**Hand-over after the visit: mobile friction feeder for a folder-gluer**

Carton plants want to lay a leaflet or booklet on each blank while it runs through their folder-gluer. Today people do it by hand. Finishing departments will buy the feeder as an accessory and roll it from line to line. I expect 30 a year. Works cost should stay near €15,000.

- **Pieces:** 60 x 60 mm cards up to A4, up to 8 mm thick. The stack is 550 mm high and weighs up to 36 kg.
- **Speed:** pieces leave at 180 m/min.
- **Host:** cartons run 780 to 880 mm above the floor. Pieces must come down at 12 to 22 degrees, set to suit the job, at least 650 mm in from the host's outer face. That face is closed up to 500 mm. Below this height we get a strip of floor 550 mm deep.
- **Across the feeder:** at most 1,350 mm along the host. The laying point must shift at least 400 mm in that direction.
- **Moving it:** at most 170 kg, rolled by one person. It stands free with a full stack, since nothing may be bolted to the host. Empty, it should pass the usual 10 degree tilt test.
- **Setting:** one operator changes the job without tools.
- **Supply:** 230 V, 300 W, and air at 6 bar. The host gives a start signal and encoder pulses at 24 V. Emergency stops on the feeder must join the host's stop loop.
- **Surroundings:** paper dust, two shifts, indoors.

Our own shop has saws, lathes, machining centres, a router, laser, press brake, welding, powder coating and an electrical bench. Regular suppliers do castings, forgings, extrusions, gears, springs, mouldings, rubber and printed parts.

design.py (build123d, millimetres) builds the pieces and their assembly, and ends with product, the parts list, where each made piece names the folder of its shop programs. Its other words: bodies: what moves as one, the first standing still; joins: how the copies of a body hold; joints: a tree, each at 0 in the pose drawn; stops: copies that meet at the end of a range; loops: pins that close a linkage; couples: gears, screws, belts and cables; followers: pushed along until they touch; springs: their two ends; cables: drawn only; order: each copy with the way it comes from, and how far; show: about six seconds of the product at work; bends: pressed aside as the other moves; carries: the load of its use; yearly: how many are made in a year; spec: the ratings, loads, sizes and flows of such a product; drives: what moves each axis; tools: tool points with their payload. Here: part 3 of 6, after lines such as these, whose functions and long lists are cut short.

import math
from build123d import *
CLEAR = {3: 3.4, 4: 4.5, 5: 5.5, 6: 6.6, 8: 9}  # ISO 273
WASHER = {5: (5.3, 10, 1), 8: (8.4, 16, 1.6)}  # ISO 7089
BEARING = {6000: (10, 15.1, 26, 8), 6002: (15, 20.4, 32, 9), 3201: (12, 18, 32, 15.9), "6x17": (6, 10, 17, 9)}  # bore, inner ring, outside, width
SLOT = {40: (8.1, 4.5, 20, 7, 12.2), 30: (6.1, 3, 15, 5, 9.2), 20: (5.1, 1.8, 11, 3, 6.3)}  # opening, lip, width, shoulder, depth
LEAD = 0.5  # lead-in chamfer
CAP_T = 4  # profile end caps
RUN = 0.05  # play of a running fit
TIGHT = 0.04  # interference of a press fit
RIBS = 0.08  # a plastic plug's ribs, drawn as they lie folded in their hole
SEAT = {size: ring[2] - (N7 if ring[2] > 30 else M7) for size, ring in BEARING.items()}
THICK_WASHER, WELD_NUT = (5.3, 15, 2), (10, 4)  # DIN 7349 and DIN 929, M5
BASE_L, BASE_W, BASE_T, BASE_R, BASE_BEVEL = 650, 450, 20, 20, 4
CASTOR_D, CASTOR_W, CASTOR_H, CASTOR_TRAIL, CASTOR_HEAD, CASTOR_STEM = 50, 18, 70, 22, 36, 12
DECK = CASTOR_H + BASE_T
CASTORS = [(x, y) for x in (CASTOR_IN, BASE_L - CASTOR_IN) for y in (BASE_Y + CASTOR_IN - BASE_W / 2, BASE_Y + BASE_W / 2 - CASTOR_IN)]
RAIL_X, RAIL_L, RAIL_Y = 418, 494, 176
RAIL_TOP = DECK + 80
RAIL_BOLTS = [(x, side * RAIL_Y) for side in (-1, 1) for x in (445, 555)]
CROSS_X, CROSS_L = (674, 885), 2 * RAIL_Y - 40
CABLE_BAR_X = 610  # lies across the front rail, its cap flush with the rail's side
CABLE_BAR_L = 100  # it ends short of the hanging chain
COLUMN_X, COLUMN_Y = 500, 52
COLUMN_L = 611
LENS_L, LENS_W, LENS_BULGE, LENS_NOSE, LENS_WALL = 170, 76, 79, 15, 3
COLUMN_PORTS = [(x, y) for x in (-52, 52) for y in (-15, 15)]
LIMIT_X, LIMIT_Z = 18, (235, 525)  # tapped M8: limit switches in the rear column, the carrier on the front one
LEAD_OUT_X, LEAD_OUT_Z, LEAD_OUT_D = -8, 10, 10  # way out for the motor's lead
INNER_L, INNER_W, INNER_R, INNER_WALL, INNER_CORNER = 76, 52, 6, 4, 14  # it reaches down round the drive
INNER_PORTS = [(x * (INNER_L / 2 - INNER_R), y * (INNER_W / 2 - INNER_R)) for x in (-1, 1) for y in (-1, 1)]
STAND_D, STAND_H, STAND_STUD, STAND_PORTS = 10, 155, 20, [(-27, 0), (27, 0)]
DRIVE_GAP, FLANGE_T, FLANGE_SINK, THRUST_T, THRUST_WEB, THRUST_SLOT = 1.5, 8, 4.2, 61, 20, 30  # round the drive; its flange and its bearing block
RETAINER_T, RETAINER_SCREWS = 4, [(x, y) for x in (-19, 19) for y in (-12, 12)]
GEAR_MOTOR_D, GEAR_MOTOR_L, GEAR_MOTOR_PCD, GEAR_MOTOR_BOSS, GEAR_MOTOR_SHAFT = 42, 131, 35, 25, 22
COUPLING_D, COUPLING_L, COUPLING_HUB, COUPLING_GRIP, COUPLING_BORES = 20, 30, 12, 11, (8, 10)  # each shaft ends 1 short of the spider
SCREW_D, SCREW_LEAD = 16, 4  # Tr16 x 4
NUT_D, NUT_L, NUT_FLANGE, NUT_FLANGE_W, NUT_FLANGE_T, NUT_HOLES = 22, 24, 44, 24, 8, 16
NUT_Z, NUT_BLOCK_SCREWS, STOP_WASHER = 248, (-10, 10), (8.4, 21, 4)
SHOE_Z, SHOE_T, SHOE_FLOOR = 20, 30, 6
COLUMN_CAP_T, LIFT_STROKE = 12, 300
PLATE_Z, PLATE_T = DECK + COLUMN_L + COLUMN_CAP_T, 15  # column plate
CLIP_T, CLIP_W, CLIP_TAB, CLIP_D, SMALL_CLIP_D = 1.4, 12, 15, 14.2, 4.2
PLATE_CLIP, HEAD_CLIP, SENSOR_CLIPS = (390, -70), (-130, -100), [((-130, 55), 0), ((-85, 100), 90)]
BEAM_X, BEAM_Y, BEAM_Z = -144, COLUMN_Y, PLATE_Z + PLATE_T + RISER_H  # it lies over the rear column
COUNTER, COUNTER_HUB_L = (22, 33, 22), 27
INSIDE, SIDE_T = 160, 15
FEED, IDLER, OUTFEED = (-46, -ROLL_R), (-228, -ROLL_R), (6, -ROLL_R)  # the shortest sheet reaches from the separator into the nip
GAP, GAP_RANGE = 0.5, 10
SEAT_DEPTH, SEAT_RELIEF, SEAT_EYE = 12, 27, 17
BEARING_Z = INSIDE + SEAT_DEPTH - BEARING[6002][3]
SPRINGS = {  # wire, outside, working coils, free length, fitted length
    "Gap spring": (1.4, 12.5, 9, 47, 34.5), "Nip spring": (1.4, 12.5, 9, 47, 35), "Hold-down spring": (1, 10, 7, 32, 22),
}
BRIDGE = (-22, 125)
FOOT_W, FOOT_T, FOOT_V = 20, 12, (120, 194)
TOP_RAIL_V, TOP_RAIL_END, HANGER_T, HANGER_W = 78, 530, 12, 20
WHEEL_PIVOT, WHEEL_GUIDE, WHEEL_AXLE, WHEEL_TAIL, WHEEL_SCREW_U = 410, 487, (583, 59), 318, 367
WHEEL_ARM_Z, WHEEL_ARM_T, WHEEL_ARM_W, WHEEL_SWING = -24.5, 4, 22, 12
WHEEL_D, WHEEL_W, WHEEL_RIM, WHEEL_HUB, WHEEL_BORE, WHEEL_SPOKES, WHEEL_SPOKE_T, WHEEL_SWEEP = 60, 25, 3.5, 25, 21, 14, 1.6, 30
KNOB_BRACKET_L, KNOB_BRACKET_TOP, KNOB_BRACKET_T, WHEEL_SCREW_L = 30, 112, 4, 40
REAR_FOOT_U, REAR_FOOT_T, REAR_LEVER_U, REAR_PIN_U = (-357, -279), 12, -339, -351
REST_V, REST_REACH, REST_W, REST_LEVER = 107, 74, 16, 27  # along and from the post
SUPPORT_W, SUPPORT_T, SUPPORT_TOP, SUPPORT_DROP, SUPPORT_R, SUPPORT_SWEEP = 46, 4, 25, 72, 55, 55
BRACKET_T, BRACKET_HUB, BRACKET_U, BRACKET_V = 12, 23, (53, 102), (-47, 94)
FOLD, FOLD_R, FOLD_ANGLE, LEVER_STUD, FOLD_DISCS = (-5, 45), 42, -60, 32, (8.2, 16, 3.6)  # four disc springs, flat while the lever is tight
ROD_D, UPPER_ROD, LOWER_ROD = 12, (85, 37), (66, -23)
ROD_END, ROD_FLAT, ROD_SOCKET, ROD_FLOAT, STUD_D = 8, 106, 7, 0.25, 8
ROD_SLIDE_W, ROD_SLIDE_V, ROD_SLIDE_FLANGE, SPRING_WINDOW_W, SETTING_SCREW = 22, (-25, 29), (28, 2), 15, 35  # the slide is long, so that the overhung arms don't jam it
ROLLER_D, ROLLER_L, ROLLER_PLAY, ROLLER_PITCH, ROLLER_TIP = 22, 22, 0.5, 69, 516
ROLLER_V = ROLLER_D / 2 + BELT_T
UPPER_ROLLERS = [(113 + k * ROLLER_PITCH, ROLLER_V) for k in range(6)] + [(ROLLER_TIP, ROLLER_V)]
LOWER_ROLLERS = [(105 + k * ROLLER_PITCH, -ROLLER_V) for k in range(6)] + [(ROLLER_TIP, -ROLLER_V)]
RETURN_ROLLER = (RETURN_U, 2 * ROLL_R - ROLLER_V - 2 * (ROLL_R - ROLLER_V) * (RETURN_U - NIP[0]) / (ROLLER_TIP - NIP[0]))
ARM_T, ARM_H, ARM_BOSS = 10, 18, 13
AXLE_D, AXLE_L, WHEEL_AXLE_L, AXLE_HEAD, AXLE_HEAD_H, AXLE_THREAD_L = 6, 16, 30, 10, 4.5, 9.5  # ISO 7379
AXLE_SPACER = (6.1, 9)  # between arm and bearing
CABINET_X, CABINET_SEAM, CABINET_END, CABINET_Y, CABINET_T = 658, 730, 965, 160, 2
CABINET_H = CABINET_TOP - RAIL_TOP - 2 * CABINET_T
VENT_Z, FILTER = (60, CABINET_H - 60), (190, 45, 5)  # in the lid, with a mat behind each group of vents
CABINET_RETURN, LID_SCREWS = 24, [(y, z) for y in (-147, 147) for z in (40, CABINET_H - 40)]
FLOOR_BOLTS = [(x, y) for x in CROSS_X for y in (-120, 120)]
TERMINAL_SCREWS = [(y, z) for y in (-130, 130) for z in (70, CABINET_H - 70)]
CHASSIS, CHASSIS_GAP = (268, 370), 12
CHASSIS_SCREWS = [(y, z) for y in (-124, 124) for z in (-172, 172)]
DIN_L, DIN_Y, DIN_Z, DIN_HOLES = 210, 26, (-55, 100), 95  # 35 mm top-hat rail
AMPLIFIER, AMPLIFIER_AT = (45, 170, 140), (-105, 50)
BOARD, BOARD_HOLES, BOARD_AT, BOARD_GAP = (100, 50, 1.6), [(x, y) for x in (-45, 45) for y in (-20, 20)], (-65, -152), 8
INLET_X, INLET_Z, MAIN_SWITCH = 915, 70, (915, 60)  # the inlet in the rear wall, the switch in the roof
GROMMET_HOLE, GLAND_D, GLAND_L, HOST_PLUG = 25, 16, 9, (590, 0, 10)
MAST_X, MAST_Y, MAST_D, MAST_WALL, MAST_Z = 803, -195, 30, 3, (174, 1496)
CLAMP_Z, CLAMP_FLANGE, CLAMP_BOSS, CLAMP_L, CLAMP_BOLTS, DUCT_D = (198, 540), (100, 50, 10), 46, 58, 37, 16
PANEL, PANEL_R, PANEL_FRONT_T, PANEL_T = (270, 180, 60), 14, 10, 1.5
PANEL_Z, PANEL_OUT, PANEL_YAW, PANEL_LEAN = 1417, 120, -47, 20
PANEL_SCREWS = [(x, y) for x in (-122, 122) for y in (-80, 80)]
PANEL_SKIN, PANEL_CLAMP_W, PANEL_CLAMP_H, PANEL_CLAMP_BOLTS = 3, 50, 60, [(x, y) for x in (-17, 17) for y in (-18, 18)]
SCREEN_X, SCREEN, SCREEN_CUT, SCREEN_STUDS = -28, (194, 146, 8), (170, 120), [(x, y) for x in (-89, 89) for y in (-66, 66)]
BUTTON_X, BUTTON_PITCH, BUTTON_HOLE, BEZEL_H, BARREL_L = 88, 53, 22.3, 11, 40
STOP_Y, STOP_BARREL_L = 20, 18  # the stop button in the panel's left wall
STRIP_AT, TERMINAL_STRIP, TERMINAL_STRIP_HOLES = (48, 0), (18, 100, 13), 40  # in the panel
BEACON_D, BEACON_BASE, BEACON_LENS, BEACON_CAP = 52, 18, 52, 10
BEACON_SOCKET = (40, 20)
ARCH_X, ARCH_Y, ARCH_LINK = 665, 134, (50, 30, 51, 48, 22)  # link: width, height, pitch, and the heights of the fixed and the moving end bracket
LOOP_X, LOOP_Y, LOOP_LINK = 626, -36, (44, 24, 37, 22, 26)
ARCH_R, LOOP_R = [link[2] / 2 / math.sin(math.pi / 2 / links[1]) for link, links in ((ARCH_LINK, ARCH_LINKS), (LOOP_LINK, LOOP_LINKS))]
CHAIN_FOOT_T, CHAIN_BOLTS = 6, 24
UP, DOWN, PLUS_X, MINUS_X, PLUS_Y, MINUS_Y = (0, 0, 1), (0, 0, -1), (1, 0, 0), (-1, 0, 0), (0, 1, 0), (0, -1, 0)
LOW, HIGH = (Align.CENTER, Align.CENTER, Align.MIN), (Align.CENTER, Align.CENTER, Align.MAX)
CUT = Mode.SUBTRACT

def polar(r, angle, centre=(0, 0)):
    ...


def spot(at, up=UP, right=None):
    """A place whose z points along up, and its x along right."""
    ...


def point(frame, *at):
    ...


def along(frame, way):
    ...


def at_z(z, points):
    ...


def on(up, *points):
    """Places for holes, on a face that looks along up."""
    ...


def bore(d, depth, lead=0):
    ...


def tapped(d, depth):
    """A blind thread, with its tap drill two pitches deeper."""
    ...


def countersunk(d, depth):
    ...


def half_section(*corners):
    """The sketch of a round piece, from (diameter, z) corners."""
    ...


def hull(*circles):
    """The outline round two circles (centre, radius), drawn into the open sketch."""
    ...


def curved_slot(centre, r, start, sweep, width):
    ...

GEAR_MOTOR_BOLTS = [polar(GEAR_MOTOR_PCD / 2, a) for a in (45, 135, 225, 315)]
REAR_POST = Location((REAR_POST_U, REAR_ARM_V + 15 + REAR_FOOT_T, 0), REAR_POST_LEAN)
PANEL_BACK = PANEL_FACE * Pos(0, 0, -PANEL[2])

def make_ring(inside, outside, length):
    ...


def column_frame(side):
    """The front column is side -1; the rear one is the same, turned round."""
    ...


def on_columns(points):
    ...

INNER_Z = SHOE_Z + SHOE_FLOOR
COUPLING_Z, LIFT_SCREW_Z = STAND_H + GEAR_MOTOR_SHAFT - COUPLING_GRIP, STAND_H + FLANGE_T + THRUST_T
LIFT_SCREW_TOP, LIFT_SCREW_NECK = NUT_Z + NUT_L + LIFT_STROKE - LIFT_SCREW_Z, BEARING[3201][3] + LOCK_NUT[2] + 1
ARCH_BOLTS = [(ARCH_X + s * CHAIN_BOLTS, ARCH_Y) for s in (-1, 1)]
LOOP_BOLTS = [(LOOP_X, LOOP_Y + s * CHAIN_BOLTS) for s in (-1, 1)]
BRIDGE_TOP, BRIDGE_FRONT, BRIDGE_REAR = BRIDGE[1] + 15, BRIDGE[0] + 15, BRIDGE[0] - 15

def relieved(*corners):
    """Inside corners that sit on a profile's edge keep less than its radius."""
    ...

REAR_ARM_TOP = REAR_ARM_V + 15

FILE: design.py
def make_post_foot():
    top = REAR_ARM_TOP + REAR_FOOT_T
    seat = [point(REAR_POST, u, 0, 0)[:2] for u in (20, -20)]
    with BuildPart() as foot:
        with BuildSketch():
            Polygon((REAR_FOOT_U[0], REAR_ARM_TOP), (REAR_FOOT_U[1], REAR_ARM_TOP), (REAR_FOOT_U[1], seat[0][1]), *seat, (seat[1][0] - 8, top), (REAR_FOOT_U[0], top), align=None)
        extrude(amount=15, both=True)
        with on(PLUS_Y, (REAR_LEVER_U, top, 0)):
            bore(CLEAR[5], REAR_FOOT_T)
        with on(MINUS_Y, (REAR_PIN_U, REAR_ARM_TOP, 0)):
            bore(6, 8)
        with on(along(REAR_POST, MINUS_Y), point(REAR_POST, 0, -REAR_FOOT_T - 1, 0)):
            bore(CLEAR[6], REAR_FOOT_T + 1, 5)  # a deep countersink
    return foot.part


def make_rest_arm():
    """In the post's frame: it lies on the post's front face, keyed to the slot by a pin."""
    face, end, low, high = 15, 15 + REST_REACH, REST_V - 11, REST_V + 11
    with BuildPart() as arm:
        with BuildSketch():
            Polygon((face, low), (end, low), (end, high), (face + FOOT_T, high), (face + FOOT_T, high + REST_LEVER), (face, high + REST_LEVER), align=None)
            relieved((face + FOOT_T, high))
        extrude(amount=REST_W / 2, both=True)
        with on(PLUS_X, (face + FOOT_T, REST_V + REST_LEVER, 0)):
            bore(CLEAR[5], FOOT_T)
        with on(MINUS_X, (face, REST_V, 0)):
            bore(6, 8)
        with on(PLUS_X, (end, REST_V - 5, 0), (end, REST_V + 5, 0)):
            tapped(4, 10)
    return arm.part


def make_rear_support():
    """It curves forward under the stack's tail. Its origin lies between its screws, on its back."""
    with BuildPart() as support:
        with BuildSketch():
            with BuildLine():
                centre = (SUPPORT_T + SUPPORT_R, -SUPPORT_DROP)
                front, back = CenterArc(centre, SUPPORT_R, 180, SUPPORT_SWEEP), CenterArc(centre, SUPPORT_R + SUPPORT_T, 180, SUPPORT_SWEEP)
                lip = back % 1 * 6
                Polyline(back @ 0, (0, SUPPORT_TOP), (SUPPORT_T, SUPPORT_TOP), front @ 0)
                Polyline(back @ 1, back @ 1 + lip, front @ 1 + lip, front @ 1)
            make_face()
        extrude(amount=SUPPORT_W / 2, both=True)
        with on(PLUS_X, (SUPPORT_T, -5, 0), (SUPPORT_T, 5, 0)):
            bore(CLEAR[4], SUPPORT_T)
    return support.part


# ---------------------------------------------------------------- outfeed


def make_pivot_ring():
    d, seat = BEARING[6002][2], BEARING_Z - INSIDE
    with BuildPart() as ring:
        revolve(half_section((SEAT_RELIEF, seat), (d + TIGHT - 2 * LEAD, seat), (d + TIGHT, seat - LEAD), (d + TIGHT, LEAD), (d - RUN, 0), (d - RUN, LEAD - BRACKET_T), (d - RUN - 2 * LEAD, -BRACKET_T), (SEAT_RELIEF, -BRACKET_T)), Axis.Z)
    return ring.part


def rod_socket():
    """Keys a rod by its flats."""
    RectangleRounded(ROD_END + 0.1, ROD_D + 1.5, 2.6)


ROD_WINDOW_V = (UPPER_ROD[1] + ROD_SLIDE_V[0], UPPER_ROD[1] + ROD_SLIDE_V[1] + SPRINGS["Hold-down spring"][4])


def outfeed_bracket(side):
    """Its outer face lies on z = 0, against the side plate."""
    (rear, front), (low, top), inner = BRACKET_U, BRACKET_V, -side * BRACKET_T
    with BuildPart() as bracket:
        with BuildSketch():
            hub = OUTFEED[1] + BRACKET_HUB
            Polygon((OUTFEED[0], hub), (OUTFEED[0], OUTFEED[1] - FOLD_R - 7), (OUTFEED[0] + 32, OUTFEED[1] - FOLD_R - 7), (rear + 24, low), (front, low + 14), (front, top), (rear + 12, top), (rear, top - 40), (rear, hub), align=None)
            with Locations(OUTFEED):
                Circle(BRACKET_HUB)
            fillet([v for v in vertices() if v.Y < hub - 1 or v.X > OUTFEED[0] + 1], 6)
            curved_slot(OUTFEED, FOLD_R, FOLD_ANGLE + FOLD[0], FOLD[1] - FOLD[0], 8.1)
            with Locations((UPPER_ROD[0], ROD_WINDOW_V[0])):  # the slide's window, narrower round the spring
                RectangleRounded(ROD_SLIDE_W + 2 * RUN, ROD_SLIDE_V[1] - ROD_SLIDE_V[0] + GAP_RANGE, 2.6, align=(Align.CENTER, Align.MIN), mode=CUT)
                RectangleRounded(SPRING_WINDOW_W, ROD_WINDOW_V[1] - ROD_WINDOW_V[0], 2.6, align=(Align.CENTER, Align.MIN), mode=CUT)
        extrude(amount=inner)
        with BuildSketch(Plane.XY.offset(inner)):
            with Locations(LOWER_ROD):
                rod_socket()
        extrude(amount=side * ROD_SOCKET, mode=CUT)
        with on((0, 0, side), (*OUTFEED, 0)):
            bore(BEARING[6002][2], BRACKET_T, LEAD)
        if side > 0:  # the rod floats in the far bracket, so that each bracket lies on its side plate whatever their distance
            with on(UP, (*LOWER_ROD, 0)):
                countersunk(5, BRACKET_T)
        with on(PLUS_Y, (UPPER_ROD[0], top, inner / 2)):
            bore(CLEAR[5], top - ROD_WINDOW_V[1])
    return bracket.part


def make_near_bracket():
    return outfeed_bracket(1)


def make_far_bracket():
    return outfeed_bracket(-1)


def make_rod_slide():
    """Carries an end of the upper rod in a bracket's window. Its origin is the rod's axis on the bracket's inner face."""
    (low, top), (flange, thick) = ROD_SLIDE_V, ROD_SLIDE_FLANGE
    with BuildPart() as slide:
        for wide, deep in ((ROD_SLIDE_W, BRACKET_T), (flange, -thick)):
            with BuildSketch():
                with Locations((0, (low + top) / 2)):
                    RectangleRounded(wide, top - low, 3)
            extrude(amount=deep)
        with BuildSketch(Plane.XY.offset(-thick)):
            rod_socket()
        extrude(amount=ROD_SOCKET, mode=CUT)
        with on(UP, (0, 0, BRACKET_T)):
            bore(CLEAR[5], BRACKET_T)
        with on(PLUS_Y, (0, top, BRACKET_T / 2 + ROD_FLOAT)):
            tapped(5, 18)
    return slide.part


ROD_Z = INSIDE - BRACKET_T


def cross_rod(shoulder, flat):
    """Its flatted ends are keyed in their sockets; the arms' set screws bear on the long flat, which looks along flat."""
    end = shoulder + ROD_SOCKET - 0.5
    with BuildPart() as rod:
        Cylinder(ROD_D / 2, 2 * end)
        with Locations(spot(Vector(flat) * ROD_D / 2, flat, UP)):
            Box(2 * ROD_FLAT, ROD_D, 2, mode=CUT)
        with Locations(*[(x * ROD_D / 2, 0, z * end) for x in (-1, 1) for z in (-1, 1)]):
            Box(ROD_D - ROD_END, ROD_D, 2 * (end - shoulder), mode=CUT)
        for up in (UP, DOWN):
            with on(up, (0, 0, up[2] * end)):
                tapped(5, 16)
    return rod.part


def make_upper_rod():
    return cross_rod(ROD_Z - ROD_FLOAT - ROD_SLIDE_FLANGE[1], PLUS_Y)


def make_lower_rod():
    return cross_rod(ROD_Z - ROD_FLOAT, MINUS_X)


ROWS = {"Lower": (LOWER_ROD, LOWER_ROLLERS, MINUS_X), "Upper": (UPPER_ROD, UPPER_ROLLERS + [RETURN_ROLLER], PLUS_Y)}  # rod, rollers, the set screw's side


def outfeed_arm(row):
    """The rollers stand on z = 0."""
    rod, rollers, flat = ROWS[row]
    with BuildPart() as arm:
        with BuildSketch():
            add(hull((rollers[0], ARM_H / 2), (max(rollers), ARM_H / 2)))
            add(hull((rod, ARM_BOSS), (rollers[0], ARM_H / 2)))
            if row == "Upper":
                add(hull((rod, ARM_BOSS), (RETURN_ROLLER, ARM_H / 2)))
                for near in ((rollers[0][0] + 4, ROLLER_V + ARM_H / 2, 0), (rod[0] - 4, rod[1] - ARM_BOSS, 0)):  # where the neck meets the bar and the tail
                    fillet(vertices().sort_by_distance(near)[0], 8)
        extrude(amount=-ARM_T)
        with on(UP, (*rod, 0)):
            bore(ROD_D + 0.03, ARM_T, LEAD)
        with on(UP, *at_z(0, rollers)):
            bore(5, ARM_T)
        with on(flat, Vector(*rod, -ARM_T / 2) + Vector(flat) * ARM_BOSS):
            bore(6, ARM_BOSS)
    return arm.part


def make_upper_arm():
    return outfeed_arm("Upper")


def make_lower_arm():
    return outfeed_arm("Lower")


def roller_shell(d, long, axle):
    """The bearing is pressed in from the arm's side, up to the axle's head."""
    seat, mouth, floor = SEAT["6x17"], AXLE_HEAD + 1, axle - ROLLER_PLAY
    with BuildPart() as shell:
        revolve(half_section((seat, LEAD), (seat + 2 * LEAD, 0), (d - 2 * LEAD, 0), (d, LEAD), (d, long - LEAD), (d - 2 * LEAD, long), (mouth, long), (mouth, floor), (seat, floor)), Axis.Z)
    return shell.part


def make_small_roller():
    return roller_shell(ROLLER_D, ROLLER_L, AXLE_L)


def make_axle_spacer(axle):
    return make_ring(*AXLE_SPACER, axle - BEARING["6x17"][3])

def make_rail_hanger():
    front, top = BRIDGE_FRONT + HANGER_T, BRIDGE_TOP + FOOT_T
    with BuildPart() as hanger:
        with BuildSketch():
            Polygon((BRIDGE_FRONT, TOP_RAIL_V - 10), (front, TOP_RAIL_V - 10), (front, top - 6), (front - 6, top), (BRIDGE_REAR, top), (BRIDGE_REAR, BRIDGE_TOP), (BRIDGE_FRONT, BRIDGE_TOP), align=None)
            relieved((BRIDGE_FRONT, BRIDGE_TOP))
        extrude(amount=HANGER_W / 2, both=True)
        with on(PLUS_Y, (BRIDGE[0], top, 0)):
            bore(CLEAR[5], FOOT_T)
        with on(PLUS_X, (front, BRIDGE[1], 0)):
            bore(CLEAR[5], HANGER_T)
        with on(MINUS_X, (BRIDGE_FRONT, TOP_RAIL_V, 0)):
            countersunk(5, HANGER_T)
    return hanger.part


def make_wheel_arm():
    r, pivot, reach = WHEEL_ARM_W / 2, (WHEEL_PIVOT, TOP_RAIL_V), WHEEL_GUIDE - WHEEL_PIVOT
    knee = polar(reach, WHEEL_SWING / 2, pivot)
    with BuildPart() as arm:
        with BuildSketch():
            add(hull(((WHEEL_TAIL, TOP_RAIL_V), r), (pivot, r)))
            add(hull((pivot, r), (knee, r + 5)))
            add(hull((knee, r + 5), (WHEEL_AXLE, r + 3)))
            curved_slot(pivot, reach, 0, WHEEL_SWING, STUD_D + 0.2)
            with Locations(pivot):
                Circle((STUD_D + 0.2) / 2, mode=CUT)
            with Locations(WHEEL_AXLE):
                Circle(2.5, mode=CUT)
        extrude(amount=-WHEEL_ARM_T)
    return arm.part


SPACER_L = -10 - WHEEL_ARM_Z


def make_arm_stud():
    """Stands on the rail and carries the wheel arm; the screw's washer closes its journal."""
    long = SPACER_L + WHEEL_ARM_T + 0.2
    with BuildPart() as stud:
        revolve(half_section((CLEAR[5], 0), (14, 0), (14, SPACER_L - 0.1), (STUD_D, SPACER_L - 0.1), (STUD_D, long), (CLEAR[5], long)), Axis.Z)
    return stud.part


WHEEL_Z = -WHEEL_W / 2


def make_wheel_core():
    """A long hub, so that the wheel runs on the middle of the head."""
    return roller_shell(WHEEL_BORE, WHEEL_Z - WHEEL_ARM_Z + WHEEL_W, WHEEL_AXLE_L)


def make_pressure_wheel():
    """Swept spokes let the rim give."""
    inner, outer = WHEEL_HUB / 2, WHEEL_D / 2 - WHEEL_RIM
    with BuildPart() as wheel:
        with BuildSketch():
            Circle(WHEEL_D / 2)
            Circle(outer, mode=CUT)
            Circle(inner)
            for k in range(WHEEL_SPOKES):
                turn = 360 * k / WHEEL_SPOKES
                a, b = polar(inner - 1, turn), polar(outer + 1, turn + WHEEL_SWEEP)
                SlotCenterPoint(((a[0] + b[0]) / 2, (a[1] + b[1]) / 2), b, WHEEL_SPOKE_T)
            Circle((WHEEL_BORE + RUN) / 2, mode=CUT)
        extrude(amount=WHEEL_W)
    return wheel.part


KNOB_Z = WHEEL_ARM_Z - WHEEL_ARM_T / 2


def make_knob_bracket():
    t, low, reach = KNOB_BRACKET_T, TOP_RAIL_V - 9, -KNOB_Z + 9
    with BuildPart() as bracket:
        with BuildSketch(Plane.ZY):
            with Locations((-10, KNOB_BRACKET_TOP)):
                RectangleRounded(2 * reach, 2 * (KNOB_BRACKET_TOP - low), 2 * t, align=(Align.MAX, Align.MAX))
            with Locations((-10 - t, KNOB_BRACKET_TOP - t)):
                RectangleRounded(2 * reach, 2 * (KNOB_BRACKET_TOP - low), t, align=(Align.MAX, Align.MAX), mode=CUT)
            with Locations((-reach, low)):
                Rectangle(reach, KNOB_BRACKET_TOP, align=(Align.MIN, Align.MIN), mode=Mode.INTERSECT)
        extrude(amount=KNOB_BRACKET_L / 2, both=True)
        with on(UP, (0, TOP_RAIL_V, -10)):
            bore(CLEAR[5], t)
        with on(PLUS_Y, (0, KNOB_BRACKET_TOP, KNOB_Z)):
            bore(5, t)
    return bracket.part


def make_photocell():
    with BuildPart() as cell:
        Box(20, 26, 11, align=LOW)
        fillet(cell.edges().filter_by(Axis.Z), 1.5)
        with Locations((9, 0, 0)):
            Box(34, 14, 4, align=LOW)
        with on(UP, (19, 0, 4)):
            bore(CLEAR[5], 4)
        with on(PLUS_Y, (-4, 13, 5.5), (4, 13, 5.5)):  # lenses
            bore(6, 0.5)
    return cell.part


# ---------------------------------------------------------------- cabinet

FLOOR_TOP = RAIL_TOP + CABINET_T
CLAMP_HOLES = [(MAST_X + s * CLAMP_BOLTS, z - FLOOR_TOP) for s in (-1, 1) for z in CLAMP_Z]
ROOF_ARCH = [(x + 2 * ARCH_R, y) for x, y in ARCH_BOLTS]
ROOF_LOOP = [(x, y + 2 * LOOP_R) for x, y in LOOP_BOLTS]
ROOF_GLANDS, FLOOR_GLAND = [(ARCH_X + 2 * ARCH_R, ARCH_Y), (690, 84), (690, 52), (690, -40), (705, -125)], (712, 0)  # one for each cable
BACK_GROMMETS = (18, CABINET_H - 18)


def channel(front, rear, half, height, returns=0):
    """A U of sheet, seen from above: its back at x = front, its legs to x = rear, turned in there by returns."""
    t = CABINET_T
    with BuildSketch() as section:
        reach = rear - front + (0 if returns else 20)
        with Locations((front + reach / 2, 0)):
            RectangleRounded(reach, 2 * half, 2 * t)
            RectangleRounded(reach - 2 * t, 2 * (half - t), t, mode=CUT)
        with Locations((rear - (10 if returns else 0), 0)):
            Rectangle(40, 2 * (half - returns), align=(Align.MIN, Align.CENTER), mode=CUT)
    extrude(section.sketch, height)


def make_cabinet_shell():
    t = CABINET_T
    with BuildPart() as shell:
        channel(CABINET_SEAM, CABINET_END - t, CABINET_Y, CABINET_H, CABINET_RETURN)
        with on(PLUS_X, *[(CABINET_END - t, y, z) for y, z in LID_SCREWS]):
            bore(4, t)
        with on(MINUS_X, *[(CABINET_SEAM, y, CABINET_H / 2 + z) for y, z in CHASSIS_SCREWS], *[(CABINET_SEAM, y, z) for y, z in TERMINAL_SCREWS]):
            bore(5, t)
        with on(MINUS_X, *[(CABINET_SEAM, 0, z) for z in BACK_GROMMETS]):
            bore(GROMMET_HOLE, t)
        with on(MINUS_Y, *[(x, -CABINET_Y, z) for x, z in CLAMP_HOLES]):
            bore(CLEAR[6], t)
        with on(MINUS_Y, (MAST_X, -CABINET_Y, CLAMP_Z[0] - FLOOR_TOP)):
            bore(DUCT_D, t)
        with on(PLUS_Y, (INLET_X, CABINET_Y, INLET_Z)):
            bore(BUTTON_HOLE, t)
    return shell.part


def make_terminal_cover():
    """One of two halves, each of which draws out sideways."""
    with BuildPart() as cover:
        channel(CABINET_X, CABINET_SEAM - 1, CABINET_Y, CABINET_H - 1)
        split(bisect_by=Plane.XZ.offset(-0.5), keep=Keep.BOTTOM)
        with on(MINUS_X, *[(CABINET_X, y, z - 0.5) for y, z in TERMINAL_SCREWS]):
            bore(CLEAR[5], CABINET_T)
    return cover.part


def cabinet_outline():
    with Locations(((CABINET_X + CABINET_END) / 2, 0)):
        RectangleRounded(CABINET_END - CABINET_X, 2 * CABINET_Y, 2 * CABINET_T)


def make_cabinet_floor():
    with BuildPart() as floor:
        with BuildSketch():
            cabinet_outline()
            with Locations(*FLOOR_BOLTS):
                Circle(CLEAR[8] / 2, mode=CUT)
            with Locations(FLOOR_GLAND):
                Circle(GLAND_D / 2 + 0.25, mode=CUT)
        extrude(amount=CABINET_T)
    return floor.part


def make_cabinet_roof():
    with BuildPart() as roof:
        with BuildSketch():
            cabinet_outline()
            with Locations((LOOP_X + 10, LOOP_Y + 2 * LOOP_R)):  # tab for the hanging chain
                RectangleRounded(LOOP_LINK[0] + 24, 2 * CHAIN_BOLTS + 20, 4)
            with Locations(*ROOF_ARCH, *ROOF_LOOP):
                Circle(3, mode=CUT)
            with Locations(*ROOF_GLANDS):
                Circle(GLAND_D / 2 + 0.25, mode=CUT)
            with Locations(MAIN_SWITCH):
                Circle(BUTTON_HOLE / 2, mode=CUT)
            with Locations((LOOP_X, LOOP_Y + 2 * LOOP_R)):
                RectangleRounded(LOOP_LINK[0] - 10, LOOP_LINK[1] - 4, 4, mode=CUT)
        extrude(amount=CABINET_T)
    return roof.part


def make_cabinet_lid():
    with BuildPart() as lid:
        with BuildSketch():
            with Locations((0, CABINET_H / 2)):
                RectangleRounded(2 * CABINET_Y - 4, CABINET_H - 2, 3)
            with Locations(*LID_SCREWS):
                Circle(CLEAR[4] / 2, mode=CUT)
            with Locations(*[(0, z) for z in VENT_Z]), GridLocations(60, 10, 3, 4):  # vents
                SlotOverall(50, 3, mode=CUT)
        extrude(amount=CABINET_T)
    return lid.part


def make_filter_mat():
    with BuildPart() as mat:
        Box(*FILTER, align=LOW)
    return mat.part


DIN_SCREWS = [(DIN_Y + s * DIN_HOLES, z) for z in DIN_Z for s in (-1, 1)]
AMPLIFIER_SCREWS = [(AMPLIFIER_AT[0], AMPLIFIER_AT[1] + s * (AMPLIFIER[1] / 2 + 7)) for s in (-1, 1)]
BOARD_SCREWS = [(BOARD_AT[0] + x, BOARD_AT[1] + y) for x, y in BOARD_HOLES]


def make_chassis():
    with BuildPart() as chassis:
        with BuildSketch():
            RectangleRounded(*CHASSIS, 4)
            with Locations(*CHASSIS_SCREWS):
                Circle(CLEAR[5] / 2, mode=CUT)
            with Locations(*DIN_SCREWS, *AMPLIFIER_SCREWS):
                Circle(2, mode=CUT)
            with Locations(*BOARD_SCREWS):
                Circle(1.5, mode=CUT)
        extrude(amount=CABINET_T)
    return chassis.part


def make_din_rail():
    with BuildPart() as rail:
        with BuildSketch(Plane.YZ):
            Polygon((0, 0), (13.5, 0), (13.5, 6.5), (17.5, 6.5), (17.5, 7.5), (12.5, 7.5), (12.5, 1), (0, 1), align=None)
            mirror(about=Plane.YZ)
        extrude(amount=DIN_L / 2, both=True)
        with on(UP, (-DIN_HOLES, 0, 1), (DIN_HOLES, 0, 1)):
            bore(CLEAR[4], 1)
    return rail.part


def make_din_unit(wide, high, deep, poles):
    """Switchgear that clips on the 35 mm rail: a case with a row of terminals on each shoulder."""
    with BuildPart() as unit:
        with Locations((0, 0, 4)):
            Box(wide, high, deep - 14, align=LOW)
            Box(wide, high / 2, deep - 4, align=LOW)
        with Locations((0, 0, 7.5)):
            Box(wide, 35, 1, align=HIGH, mode=CUT)
            Box(wide, 34, 4, align=HIGH, mode=CUT)
        with Locations((0, -20, 4), (0, 20, 4)):  # lets the catches spring
            Box(wide, 2, 12, align=LOW, mode=CUT)
        with Locations((0, -17.75, 7.5), (0, 17.75, 7.5)):
            Box(wide, 0.5, 8.5, align=LOW, mode=CUT)
        with Locations((0, 0, deep - 10)), GridLocations(wide / poles, 0.75 * high, poles, 2):
            bore(4, 3)
    return unit.part


def make_amplifier():
    wide, high, deep = AMPLIFIER
    with BuildPart() as amplifier:
        Box(wide, high, deep, align=LOW)
        Box(20, high + 26, 4, align=LOW)
        with on(UP, (0, -high / 2 - 7, 4), (0, high / 2 + 7, 4)):
            bore(CLEAR[4], 4)
        with Locations((-wide / 2, 0, 10)), GridLocations(0, 16, 1, 9):  # cooling ribs
            Box(16, 8, deep - 40, align=LOW, mode=CUT)
        with Locations((0, 0, deep)), GridLocations(0, 55, 1, 3):  # sockets
            Box(18, 36, 8, align=LOW)
    return amplifier.part


def make_interface_board():
    with BuildPart() as board:
        with BuildSketch():
            Rectangle(*BOARD[:2])
            with Locations(*BOARD_HOLES):
                Circle(1.6, mode=CUT)
        extrude(amount=BOARD[2])
    return board.part


def make_panel_barrel(deep=BARREL_L):
    """The body of a 22 mm button, switch or socket, with its bezel on z = 0."""
    high = BEZEL_H
    with BuildPart() as barrel:
        revolve(half_section((0, high - 3), (22.6, high - 3), (22.6, high), (27, high), (29.5, high - 3), (29.5, 0), (22, 0), (22, -14), (20, -14), (20, -deep), (0, -deep)), Axis.Z)
    return barrel.part


def make_panel_nut():
    with BuildPart() as nut:
        with BuildSketch():
            RegularPolygon(13.5, 8, major_radius=False)
            Circle(11, mode=CUT)
        extrude(amount=-5)
    return nut.part


def make_host_plug():
    with BuildPart() as plug:
        d = 2 * HOST_PLUG[2]
        revolve(half_section((0, 0), (11, 0), (14, 14), (d - 2, 16), (d - 2, 40), (d, 40), (d, 54), (12, 54), (12, 44), (0, 44)), Axis.Z)
    return plug.part


def make_button_cap():
    with BuildPart() as cap:
        Cylinder(11.2, 4, align=LOW)
        fillet(cap.edges().group_by(Axis.Z)[-1], 1)
    return cap.part


def make_mushroom():
    with BuildPart() as head:
        revolve(half_section((0, 0), (22, 0), (22, 12), (40, 14), (40, 24), (30, 30), (0, 31)), Axis.Z)
    return head.part


def make_switch_knob():
    with BuildPart() as knob:
        Cylinder(11.2, 5, align=LOW)
        with Locations((0, 0, 5)):
            Box(8, 34, 16, align=LOW)
        fillet(knob.edges().group_by(Axis.Z)[-1], 2)
    return knob.part


# ---------------------------------------------------------------- post and panel

PANEL_BACK_Y, PANEL_BACK_Z = point(PANEL_BACK, 0, 0, 0)[1:]


def make_mast():
    with BuildPart() as mast:
        add(make_ring(MAST_D - 2 * MAST_WALL, MAST_D, MAST_Z[1] - MAST_Z[0]))
        with on(PLUS_Y, (0, MAST_D / 2, CLAMP_Z[0] - MAST_Z[0])):
            bore(DUCT_D, MAST_D / 2)
        with on((*polar(1, PANEL_YAW - 90), 0), (*polar(MAST_D / 2, PANEL_YAW - 90), PANEL_Z + PANEL_BACK_Z - MAST_Z[0])):
            bore(DUCT_D, MAST_D / 2)
    return mast.part


def make_tube_plug():
    inside = MAST_D - 2 * MAST_WALL + RIBS
    with BuildPart() as plug:
        revolve(half_section((0, -3), (MAST_D - 3, -3), (MAST_D, -1.5), (MAST_D, 0), (inside, 0), (inside, 11), (inside - 4, 11), (inside - 4, 0), (0, 0)), Axis.Z)
    return plug.part


def make_mast_clamp():
    """z points away from the cabinet's wall, y upward."""
    axis = -MAST_Y - CABINET_Y
    with BuildPart() as clamp:
        with BuildSketch():
            RectangleRounded(*CLAMP_FLANGE[:2], 6)
        extrude(amount=CLAMP_FLANGE[2])
        Cylinder(CLAMP_BOSS / 2, CLAMP_L, align=LOW)
        with on(PLUS_Y, (0, CLAMP_FLANGE[1] / 2, axis)):
            bore(MAST_D + 0.1, CLAMP_FLANGE[1])
        with on(UP, (0, 0, CLAMP_L)):
            bore(8, CLAMP_L - axis)
        with on(DOWN, (0, 0, 0)):
            bore(DUCT_D, axis)
        with on(DOWN, (-CLAMP_BOLTS, 0, 0), (CLAMP_BOLTS, 0, 0)):
            bore(6, CLAMP_FLANGE[2])
    return clamp.part


def make_panel_clamp():
    """Its origin is on the post's axis, level with the middle of the panel's back."""
    lean, half = math.tan(math.radians(PANEL_LEAN)) * PANEL_CLAMP_H / 2, PANEL_CLAMP_H / 2
    face = Pos(0, 0, -PANEL_BACK_Z) * PANEL_BACK
    with BuildPart() as clamp:
        with BuildSketch(Plane.YZ):
            Polygon((PANEL_BACK_Y - lean, -half), (26, -half), (26, half), (PANEL_BACK_Y + lean, half), align=None)
        extrude(amount=PANEL_CLAMP_W / 2, both=True)
        with on(UP, (0, 0, half)):
            bore(MAST_D + 0.1, PANEL_CLAMP_H)
        with on(PLUS_Y, (0, 26, 0)):
            bore(8, 26)
        with on(MINUS_Y, (0, PANEL_BACK_Y - lean, 0)):
            bore(DUCT_D, lean - PANEL_BACK_Y)
        with on(along(face, UP), *[point(face, x, y, 0) for x, y in PANEL_CLAMP_BOLTS]):
            tapped(5, 12)
    return clamp.part


PANEL_WALL_H = PANEL[2] - PANEL_FRONT_T - CABINET_T


def make_panel_wall():
    with BuildPart() as wall:
        with BuildSketch():
            RectangleRounded(*PANEL[:2], PANEL_R)
            RectangleRounded(PANEL[0] - 2 * PANEL_T, PANEL[1] - 2 * PANEL_T, PANEL_R - PANEL_T, mode=CUT)
            with Locations((0, PANEL[1] / 2)):  # the welded seam
                Rectangle(0.2, 4 * PANEL_T, mode=CUT)
        extrude(amount=PANEL_WALL_H)
        with on(MINUS_X, (-PANEL[0] / 2, STOP_Y, PANEL_WALL_H / 2)):
            bore(BUTTON_HOLE, PANEL_T)
    return wall.part


TERMINAL_STRIP_SCREWS = [(STRIP_AT[0], STRIP_AT[1] + s * TERMINAL_STRIP_HOLES) for s in (-1, 1)]


def make_terminal_strip():
    wide, long, high = TERMINAL_STRIP
    with BuildPart() as strip:
        Box(*TERMINAL_STRIP, align=LOW)
        with Locations((0, 0, high)), GridLocations(wide / 2, long / 12, 2, 12):
            bore(4, 3)
        with on(DOWN, (0, -TERMINAL_STRIP_HOLES, 0), (0, TERMINAL_STRIP_HOLES, 0)):
            bore(3, 6)
    return strip.part


def make_panel_back():
    with BuildPart() as back:
        with BuildSketch():
            RectangleRounded(*PANEL[:2], PANEL_R)
            Circle(DUCT_D / 2 + 2, mode=CUT)
            with Locations(*PANEL_SCREWS):
                Circle(CLEAR[4] / 2, mode=CUT)
            with Locations(*PANEL_CLAMP_BOLTS):
                Circle(CLEAR[5] / 2, mode=CUT)
            with Locations(*TERMINAL_STRIP_SCREWS):
                Circle(CLEAR[3] / 2, mode=CUT)
        extrude(amount=CABINET_T)
    return back.part


BUTTONS = [(BUTTON_X, k * BUTTON_PITCH) for k in (1, 0, -1)]


def make_panel_front():
    with BuildPart() as front:
        with BuildSketch():
            RectangleRounded(*PANEL[:2], PANEL_R)
        extrude(amount=-PANEL_FRONT_T)
        chamfer(front.edges().group_by(Axis.Z)[-1], 2)
        with BuildSketch(Plane.XY.offset(-PANEL_SKIN)):
            RectangleRounded(PANEL[0] - 24, PANEL[1] - 36, 6)
        extrude(amount=-PANEL_FRONT_T, mode=CUT)
        with BuildSketch():
            with Locations((SCREEN_X, 0)):
                RectangleRounded(*SCREEN_CUT, 6)
        extrude(amount=-PANEL_SKIN, mode=CUT)
        with on(DOWN, *at_z(-PANEL_SKIN, BUTTONS)):
            bore(BUTTON_HOLE, PANEL_SKIN)
        with on(DOWN, *[(SCREEN_X + x, y, -PANEL_SKIN) for x, y in SCREEN_STUDS]):
            bore(CLEAR[4], PANEL_SKIN)
        with on(DOWN, *at_z(-PANEL_FRONT_T, PANEL_SCREWS)):
            tapped(4, 6.5)
    return front.part


def make_touch_panel():
    wide, high, thick = SCREEN
    with BuildPart() as panel:
        with BuildSketch():
            RectangleRounded(wide, high, 4)
        extrude(amount=thick)
        chamfer(panel.edges().group_by(Axis.Z)[-1], 1.5)
        with BuildSketch():
            RectangleRounded(SCREEN_CUT[0] - 2, SCREEN_CUT[1] - 2, 6)
        extrude(amount=-30)
        with Locations((0, 0, thick)):
            Box(wide - 16, high - 56, 1, align=HIGH, mode=CUT)
        with on(DOWN, *at_z(0, SCREEN_STUDS)):
            bore(4, 6)
    return panel.part


def make_touch_screen():
    with BuildPart() as glass:
        Box(SCREEN[0] - 52, SCREEN[1] - 56, 1, align=LOW)
    return glass.part


def make_touch_keys():
    with BuildPart() as keys:
        Box(36, SCREEN[1] - 56, 1, align=LOW)
        with Locations((4, 0, 1)), GridLocations(0, 17, 1, 5):
            Box(18, 12, 0.6, align=LOW)
    return keys.part


def make_beacon_base():
    with BuildPart() as base:
        (socket, deep), inside = BEACON_SOCKET, MAST_D + 0.2
        revolve(half_section((0, BEACON_BASE), (BEACON_D, BEACON_BASE), (BEACON_D, 6), (socket, 0), (socket, -deep), (inside, -deep), (inside, 0), (0, 0)), Axis.Z)
        with on(PLUS_Y, (0, socket / 2, -deep / 2)):
            bore(4, socket / 2)
    return base.part


def make_beacon_lens():
    with BuildPart() as lens:
        add(make_ring(BEACON_D - 6, BEACON_D, BEACON_LENS))
        with Locations(*[(0, 0, BEACON_LENS * k / 3) for k in (1, 2)]):
            add(make_ring(BEACON_D - 1.5, BEACON_D + 1, 1.5), mode=CUT)
    return lens.part


def make_beacon_cap():
    with BuildPart() as cap:
        Cylinder(BEACON_D / 2, BEACON_CAP, align=LOW)
        fillet(cap.edges().group_by(Axis.Z)[-1], 4)
    return cap.part


def make_chain_run(link, count=1, foot=0):
    """Links of an energy chain along x: an eye at the origin, a stud at the far end. foot puts an end bracket before (-1) or after (1) them."""
    (wide, high, pitch), stand = link[:3], link[3 if foot < 0 else 4]
    eyes, studs, pin = [(k * pitch, 0) for k in range(count)], [((k + 1) * pitch, 0) for k in range(count)], high / 7

    def plates(ends, gaps, way):
        with BuildSketch() as plate:
            with Locations(*ends):
                Circle(high / 2)
                with Locations((way * (pitch - high / 4) / 2, 0)):
                    Rectangle(pitch - high / 4, high)
            with BuildSketch(mode=CUT):
                with Locations(*gaps):
                    Circle(high / 2 + 0.5)
                    Rectangle(0.8 * high, high)
                with Locations(*ends):
                    Circle(high / 2, mode=CUT)
                    with Locations((way * high / 4, 0)):
                        Rectangle(high / 2, high, mode=CUT)
        return plate.sketch

    with BuildSketch() as outer:
        add(plates(eyes, studs, 1))
        with Locations(*eyes):
            Circle(pin, mode=CUT)
    inner, middles = plates(studs, eyes, -1), [((k + 0.5) * pitch, 0) for k in range(count)]
    with BuildPart() as run:
        for side in (-1, 1):
            extrude(Pos(0, 0, side * wide / 2) * outer.sketch, 2, dir=(0, 0, -side))
            extrude(Pos(0, 0, side * (wide / 2 - 2.2)) * inner, 2, dir=(0, 0, -side))
            with Locations(*middles), Locations((0, 0, side * (wide / 2 - 2))):
                Box(pitch - high - 1, high, 4)
            with Locations(*studs), Locations((0, 0, side * (wide / 2 - 2))):
                Cylinder(pin - 0.1, 3)
            if count > 1:
                with Locations(*studs[:-1]), Locations((0, 0, side * (wide / 2 - 2))):
                    Cylinder(pin + 1, 1)
            with Locations(*middles), Locations((0, side * (high / 2 - 1.5), 0)):  # cross bars
                Box(pitch - high + 6, 3, wide - 8.4)
        if foot:
            with Locations(spot((count * pitch + stand if foot > 0 else -stand, 0, 0), (-foot, 0, 0), PLUS_Y)):
                Box(2 * CHAIN_BOLTS + 14, wide, CHAIN_FOOT_T, align=LOW)
                Box(high - 4, wide - 1, stand + 2, align=LOW)
                Box(high - 6, wide - 8, CHAIN_FOOT_T, align=LOW, mode=CUT)
                with Locations((0, 0, CHAIN_FOOT_T)):
                    Box(high, wide - 8, stand, align=LOW, mode=CUT)
                with on(UP, (-CHAIN_BOLTS, 0, CHAIN_FOOT_T), (CHAIN_BOLTS, 0, CHAIN_FOOT_T)):
                    bore(CLEAR[5], CHAIN_FOOT_T)
    return run.part


# ---------------------------------------------------------------- where everything goes, in the order of assembly

# Bought pins, bushes and journals are drawn at their nominal size, without the oversize that makes them a press fit
PLACES, BODIES, JOINS, JOINTS, LOOPS, COUPLES, STOPS, SEATED = {}, {"frame": []}, [], [], [], [], [], []
STANDARDS = {"Cap": "ISO4762", "Button": "ISO7380", "Countersunk": "ISO10642", "Set": "ISO4026"}
SCREWS = {}


def placed(name, piece):
    return [place * piece for place in PLACES[name]]


class Bench:
    """The steps that build one group. Places and ways are given in its frame; its pieces belong to its body."""

    count = {}

    def __init__(self, name, body, frame=Location()):
        Bench.count[name] = Bench.count.get(name, 0) + 1
        self.name, self.body, self.frame, self.steps = f"{name} {Bench.count[name]}", body, frame, []

    def sub(self, name, frame=Location(), body=None):
        return Bench(name, body or self.body, self.frame * frame)

    def copy(self, name, place=Location(), body=None):
        PLACES.setdefault(name, []).append(self.frame * place)
        copy = f"{name}-{len(PLACES[name])}"
        BODIES.setdefault(body or self.body, []).append(copy)
        return copy

    def step(self, copies, way=None, travel=0, **more):
        self.steps.append({"put": copies, **({"from": along(self.frame, way), "travel": travel} if way else {}), **more})
        return copies

    def put(self, name, place=Location(), way=None, travel=0, body=None, **more):
        return self.step([self.copy(name, place, body)], way, travel, **more)[0]

    def several(self, name, places, way, travel, body=None):
        return self.step([self.copy(name, place, body) for place in places], way, travel)

    def detour(self, *moves):
        """The last step comes round a corner."""
        self.steps[-1] = {"put": self.steps[-1]["put"], "path": moves}

    def mount(self, group, way, travel, **more):
        self.steps.append({"group": group.name, "steps": group.steps})
        self.step(["@" + group.name], way, travel, **more)

    def screws(self, kind, d, length, up, points, washer=None, body=None, travel=0):
        name = f"{kind} screw M{d}x{length}"
        SCREWS[name] = {"bought": f"{STANDARDS[kind]} M{d}x{length}"}
        if washer:
            self.several(washer, [spot(p, up) for p in points], up, 12, body)
            points = [Vector(p) + Vector(up) * (THICK_WASHER if washer == "Thick washer" else WASHER[d])[2] for p in points]
        return self.several(name, [spot(p, up) for p in points], up, travel or length + 2, body)

    def set_screw(self, d, length, up, tip, body=None, travel=16):
        return self.screws("Set", d, length, up, [Vector(tip) + Vector(up) * length], body=body, travel=travel)[0]

    def slot_nuts(self, module, up, run, points, travel, body=None, name=None):
        """Slid along run into the slot of the face that looks along up; the points lie on that face."""
        return self.several(name or f"Slot nut {module}", [spot(Vector(p) - Vector(up) * SLOT[module][1], up, run) for p in points], run, travel, body)

    def clip(self, place, name="Cable clip"):
        up = along(place, UP)
        self.put(name, place, up, 20)
        self.screws("Button", 5, 12, up, [point(place, CLIP_TAB, 0, 2 * CLIP_T)])

    def bearing(self, size, place, housing, turns_with, way, travel=20):
        outer, inner = self.step([self.copy(f"Bearing {size} outer ring", place), self.copy(f"Bearing {size} inner ring", place, turns_with)], way, travel)
        JOINS.append([outer, housing, "press"])
        return inner

    def spring(self, name, at, pushes, way):
        """Stands along y on the body that it pushes, and bears on this one."""
        copy = self.put(name, spot(at, PLUS_Y), way, 20)
        SEATED.append({"copy": copy, "from": [pushes, point(self.frame, *at)], "to": [self.body, point(self.frame, at[0], at[1] + SPRINGS[name][4], at[2])]})

    def joint(self, name, kind, on, at, axis, **more):
        JOINTS.append({"name": name, "type": kind, "on": on, "moves": name, "at": point(self.frame, *at), "axis": along(self.frame, axis), **more})


def couple(follows, drive, between, **more):
    COUPLES.append({"follows": follows, "drive": drive, "between": between, **more})


def set_counter(bench, place, d, hub_body):
    """A turn counter: its pin holds the case, and a set screw the hub."""
    up, out = along(place, UP), along(place, PLUS_X)
    bench.step([bench.copy("Counter case", place), bench.copy("Counter window", place), bench.copy(f"Counter hub {d}", place, hub_body)], up, 55)
    bench.set_screw(3, 3, out, point(place, d / 2, 0, COUNTER_HUB_L - 2.5), hub_body)


def build_base(machine):
    machine.put("Base plate", Pos(0, 0, CASTOR_H))
    for k, (x, y) in enumerate(CASTORS, 1):
        place, swivel, wheel = Location((x, y, CASTOR_H), -90), f"castor {k}", f"castor wheel {k}"
        machine.step([machine.copy("Castor head", place), machine.copy("Castor fork", place, swivel), machine.copy("Castor wheel", place, wheel)], DOWN, CASTOR_STEM + 2)
        machine.joint(swivel, "hinge", "frame", (x, y, CASTOR_H), UP)
        machine.joint(wheel, "hinge", swivel, (x, y - CASTOR_TRAIL, CASTOR_D / 2), PLUS_X)
    for side in (-1, 1):
        rail = machine.sub("rail", Pos(0, side * RAIL_Y, 0))
        bar = rail.put("Rail", spot((RAIL_X, 0, DECK + 40), PLUS_X, PLUS_Y))
        rail.slot_nuts(40, DOWN, MINUS_X, [(x, 0, DECK) for x, _ in RAIL_BOLTS[:2]], 160)
        if side < 0:
            rail.slot_nuts(40, UP, MINUS_X, [(CABLE_BAR_X, 0, RAIL_TOP)], CABLE_BAR_X - RAIL_X + 20, name="Short slot nut")
        JOINS.append([rail.put("Rail cap", spot((RAIL_X, 0, DECK + 40), MINUS_X, PLUS_Y), MINUS_X, 12), bar, "press"])
        machine.mount(rail, UP, 20)
    machine.screws("Cap", 8, 30, DOWN, at_z(CASTOR_H, RAIL_BOLTS))
    for x in CROSS_X:
        cross = machine.sub("cross member", Pos(x, 0, RAIL_TOP - 20))
        cross.put("Cross member", spot((0, -CROSS_L / 2, 0), PLUS_Y, PLUS_X))
        cross.slot_nuts(40, UP, PLUS_Y, [(0, y, 20) for _, y in FLOOR_BOLTS[:2]], CROSS_L)
        for side in (-1, 1):
            cross.screws("Button", 8, 20, (0, side, 0), [(0, side * (CROSS_L / 2 + SLOT[40][1]), 0)])
        machine.mount(cross, PLUS_X, RAIL_X + RAIL_L + 25 - x)
    for k, side in enumerate((-1, 1), 1):
        JOINS.append([machine.put("Rail cap", spot((RAIL_X + RAIL_L, side * RAIL_Y, DECK + 40), PLUS_X, PLUS_Y), PLUS_X, 12), f"Rail-{k}", "press"])
    start = CAP_T - RAIL_Y - 20
    machine.screws("Button", 5, 12, UP, [(CABLE_BAR_X, -RAIL_Y, RAIL_TOP + SLOT[20][1])])
    bar = machine.put("Cable bar", spot((CABLE_BAR_X, start, RAIL_TOP + 10), PLUS_Y, MINUS_X), PLUS_Y, 45)
    for y, way in ((start, MINUS_Y), (start + CABLE_BAR_L, PLUS_Y)):
        JOINS.append([machine.put("Top rail cap", spot((CABLE_BAR_X, y, RAIL_TOP + 10), way, PLUS_X), way, 12), bar, "press"])


LIFT_CLIP, PLATE_SIDE_CLIP = spot((*PLATE_CLIP, PLATE_Z), DOWN, PLUS_X), Pos(*HEAD_CLIP, -INSIDE)


def lift_drive(leg, screw):
    """Built on the bench. The screw is locked in its bearing, so it pulls as well as pushes, and the motor gives only torque."""
    drive, seat = leg.sub("lift drive"), LIFT_SCREW_Z - BEARING[3201][3]
    spindle, nut = drive.step([drive.copy("Lift screw", Pos(0, 0, LIFT_SCREW_Z), screw), drive.copy("Lift nut", spot((0, 0, NUT_Z), DOWN, PLUS_X), "lift")])
    drive.put("Nut block", Pos(0, 0, NUT_Z), UP, LIFT_SCREW_TOP, "lift")
    drive.screws("Cap", 5, 20, DOWN, [(s * NUT_HOLES, 0, NUT_Z - NUT_FLANGE_T) for s in (-1, 1)], body="lift")
    drive.put("Stop washer", Pos(0, 0, LIFT_SCREW_Z + LIFT_SCREW_TOP), UP, 10, screw)
    drive.screws("Cap", 8, 16, UP, [(0, 0, LIFT_SCREW_Z + LIFT_SCREW_TOP + STOP_WASHER[2])], body=screw)
    block = drive.sub("bearing block")
    block.bearing(3201, Pos(0, 0, seat), block.put("Thrust block", Pos(0, 0, STAND_H + FLANGE_T)), screw, UP)
    block.put("Bearing retainer", Pos(0, 0, LIFT_SCREW_Z), UP, 10)
    block.screws("Button", 4, 12, UP, at_z(LIFT_SCREW_Z + RETAINER_T, RETAINER_SCREWS))
    drive.mount(block, DOWN, THRUST_T)
    drive.put("Bearing lock nut", spot((0, 0, seat), DOWN), DOWN, THRUST_T, screw)
    drive.put("Lift coupling", Pos(0, 0, COUPLING_Z), DOWN, COUPLING_L + 10, screw)
    drive.set_screw(4, 5, PLUS_Y, (0, COUPLING_BORES[1] / 2 - 1, COUPLING_Z + COUPLING_L - COUPLING_GRIP / 2), screw, 24)
    motor = drive.sub("lift motor", Pos(0, 0, STAND_H))
    motor.put("Motor flange")
    motor.step([motor.copy("Lift motor"), motor.copy("Lift motor shaft", body=screw)], DOWN, GEAR_MOTOR_SHAFT + 2)
    motor.screws("Cap", 4, 10, UP, at_z(FLANGE_T - FLANGE_SINK, GEAR_MOTOR_BOLTS), travel=16)
    drive.mount(motor, DOWN, GEAR_MOTOR_SHAFT + 2)
    drive.set_screw(4, 5, PLUS_Y, (0, COUPLING_BORES[0] / 2 - 1, COUPLING_Z + COUPLING_GRIP / 2), screw, 24)
    drive.several("Motor stand", [Pos(*at) for at in STAND_PORTS], DOWN, STAND_H)
    drive.joint(screw, "hinge", "frame", (0, 0, LIFT_SCREW_Z), UP)
    couple(screw, "lift", [spindle, nut], ratio=-360 / SCREW_LEAD, unit=True)
    return drive


def build_lift(machine):
    machine.joint("lift", "slide", "frame", (COLUMN_X, 0, DECK + COLUMN_L), UP, range=[0, LIFT_STROKE])
    for side, screw in ((-1, "front lift screw"), (1, "rear lift screw")):
        leg = machine.sub("column", column_frame(side))
        leg.steps = machine.steps
        leg.mount(lift_drive(leg, screw), UP, 10)
        leg.screws("Cap", 6, 35, DOWN, at_z(-BASE_T, STAND_PORTS))
        ram = leg.sub("ram", body="lift")
        inner = ram.put("Inner profile", Pos(0, 0, INNER_Z))
        ram.put("Guide shoe", Pos(0, 0, SHOE_Z), DOWN, SHOE_T)
        ram.screws("Countersunk", 6, 20, DOWN, at_z(SHOE_Z, INNER_PORTS))
        if side > 0:
            JOINS.append([ram.put("Magnet", spot((LIMIT_X, -INNER_W / 2, LIMIT_Z[0]), MINUS_Y), MINUS_Y, 10), inner, "glue"])
        leg.mount(ram, UP, COLUMN_L)
        for face in (-1, 1):
            leg.screws("Countersunk", 6, 12, (0, face, 0), [(x, face * INNER_W / 2, NUT_Z + NUT_L / 2) for x in NUT_BLOCK_SCREWS], body="lift")
        column = leg.put("Column", Location(), UP, COLUMN_L + COLUMN_CAP_T + 5)
        leg.screws("Cap", 8, 40, DOWN, at_z(-BASE_T, COLUMN_PORTS))
        JOINS.append([leg.put("Column sleeve", spot((LEAD_OUT_X, LENS_W / 2, LEAD_OUT_Z), PLUS_Y)), column, "press"])
        leg.detour((0, -20 * side, 0), (side * LENS_L, 0, 0))
        leg.put("Column cap", Pos(0, 0, COLUMN_L), UP, 20)
        leg.screws("Countersunk", 8, 25, UP, at_z(COLUMN_L + COLUMN_CAP_T, COLUMN_PORTS[::3]))
    leg.several("Limit switch", [spot((LIMIT_X, -LENS_W / 2, z), MINUS_Y) for z in LIMIT_Z], MINUS_Y, 12)
    plate = machine.sub("column plate", body="lift")
    plate.put("Column plate", Pos(0, 0, PLATE_Z))
    plate.clip(LIFT_CLIP)
    machine.mount(plate, UP, 25)
    machine.screws("Cap", 6, 20, UP, at_z(PLATE_Z + PLATE_T - 7, on_columns(INNER_PORTS)), body="lift", travel=24)
    machine.put("Riser", Pos(COLUMN_X, BEAM_Y, PLATE_Z + PLATE_T), UP, 10, "lift")
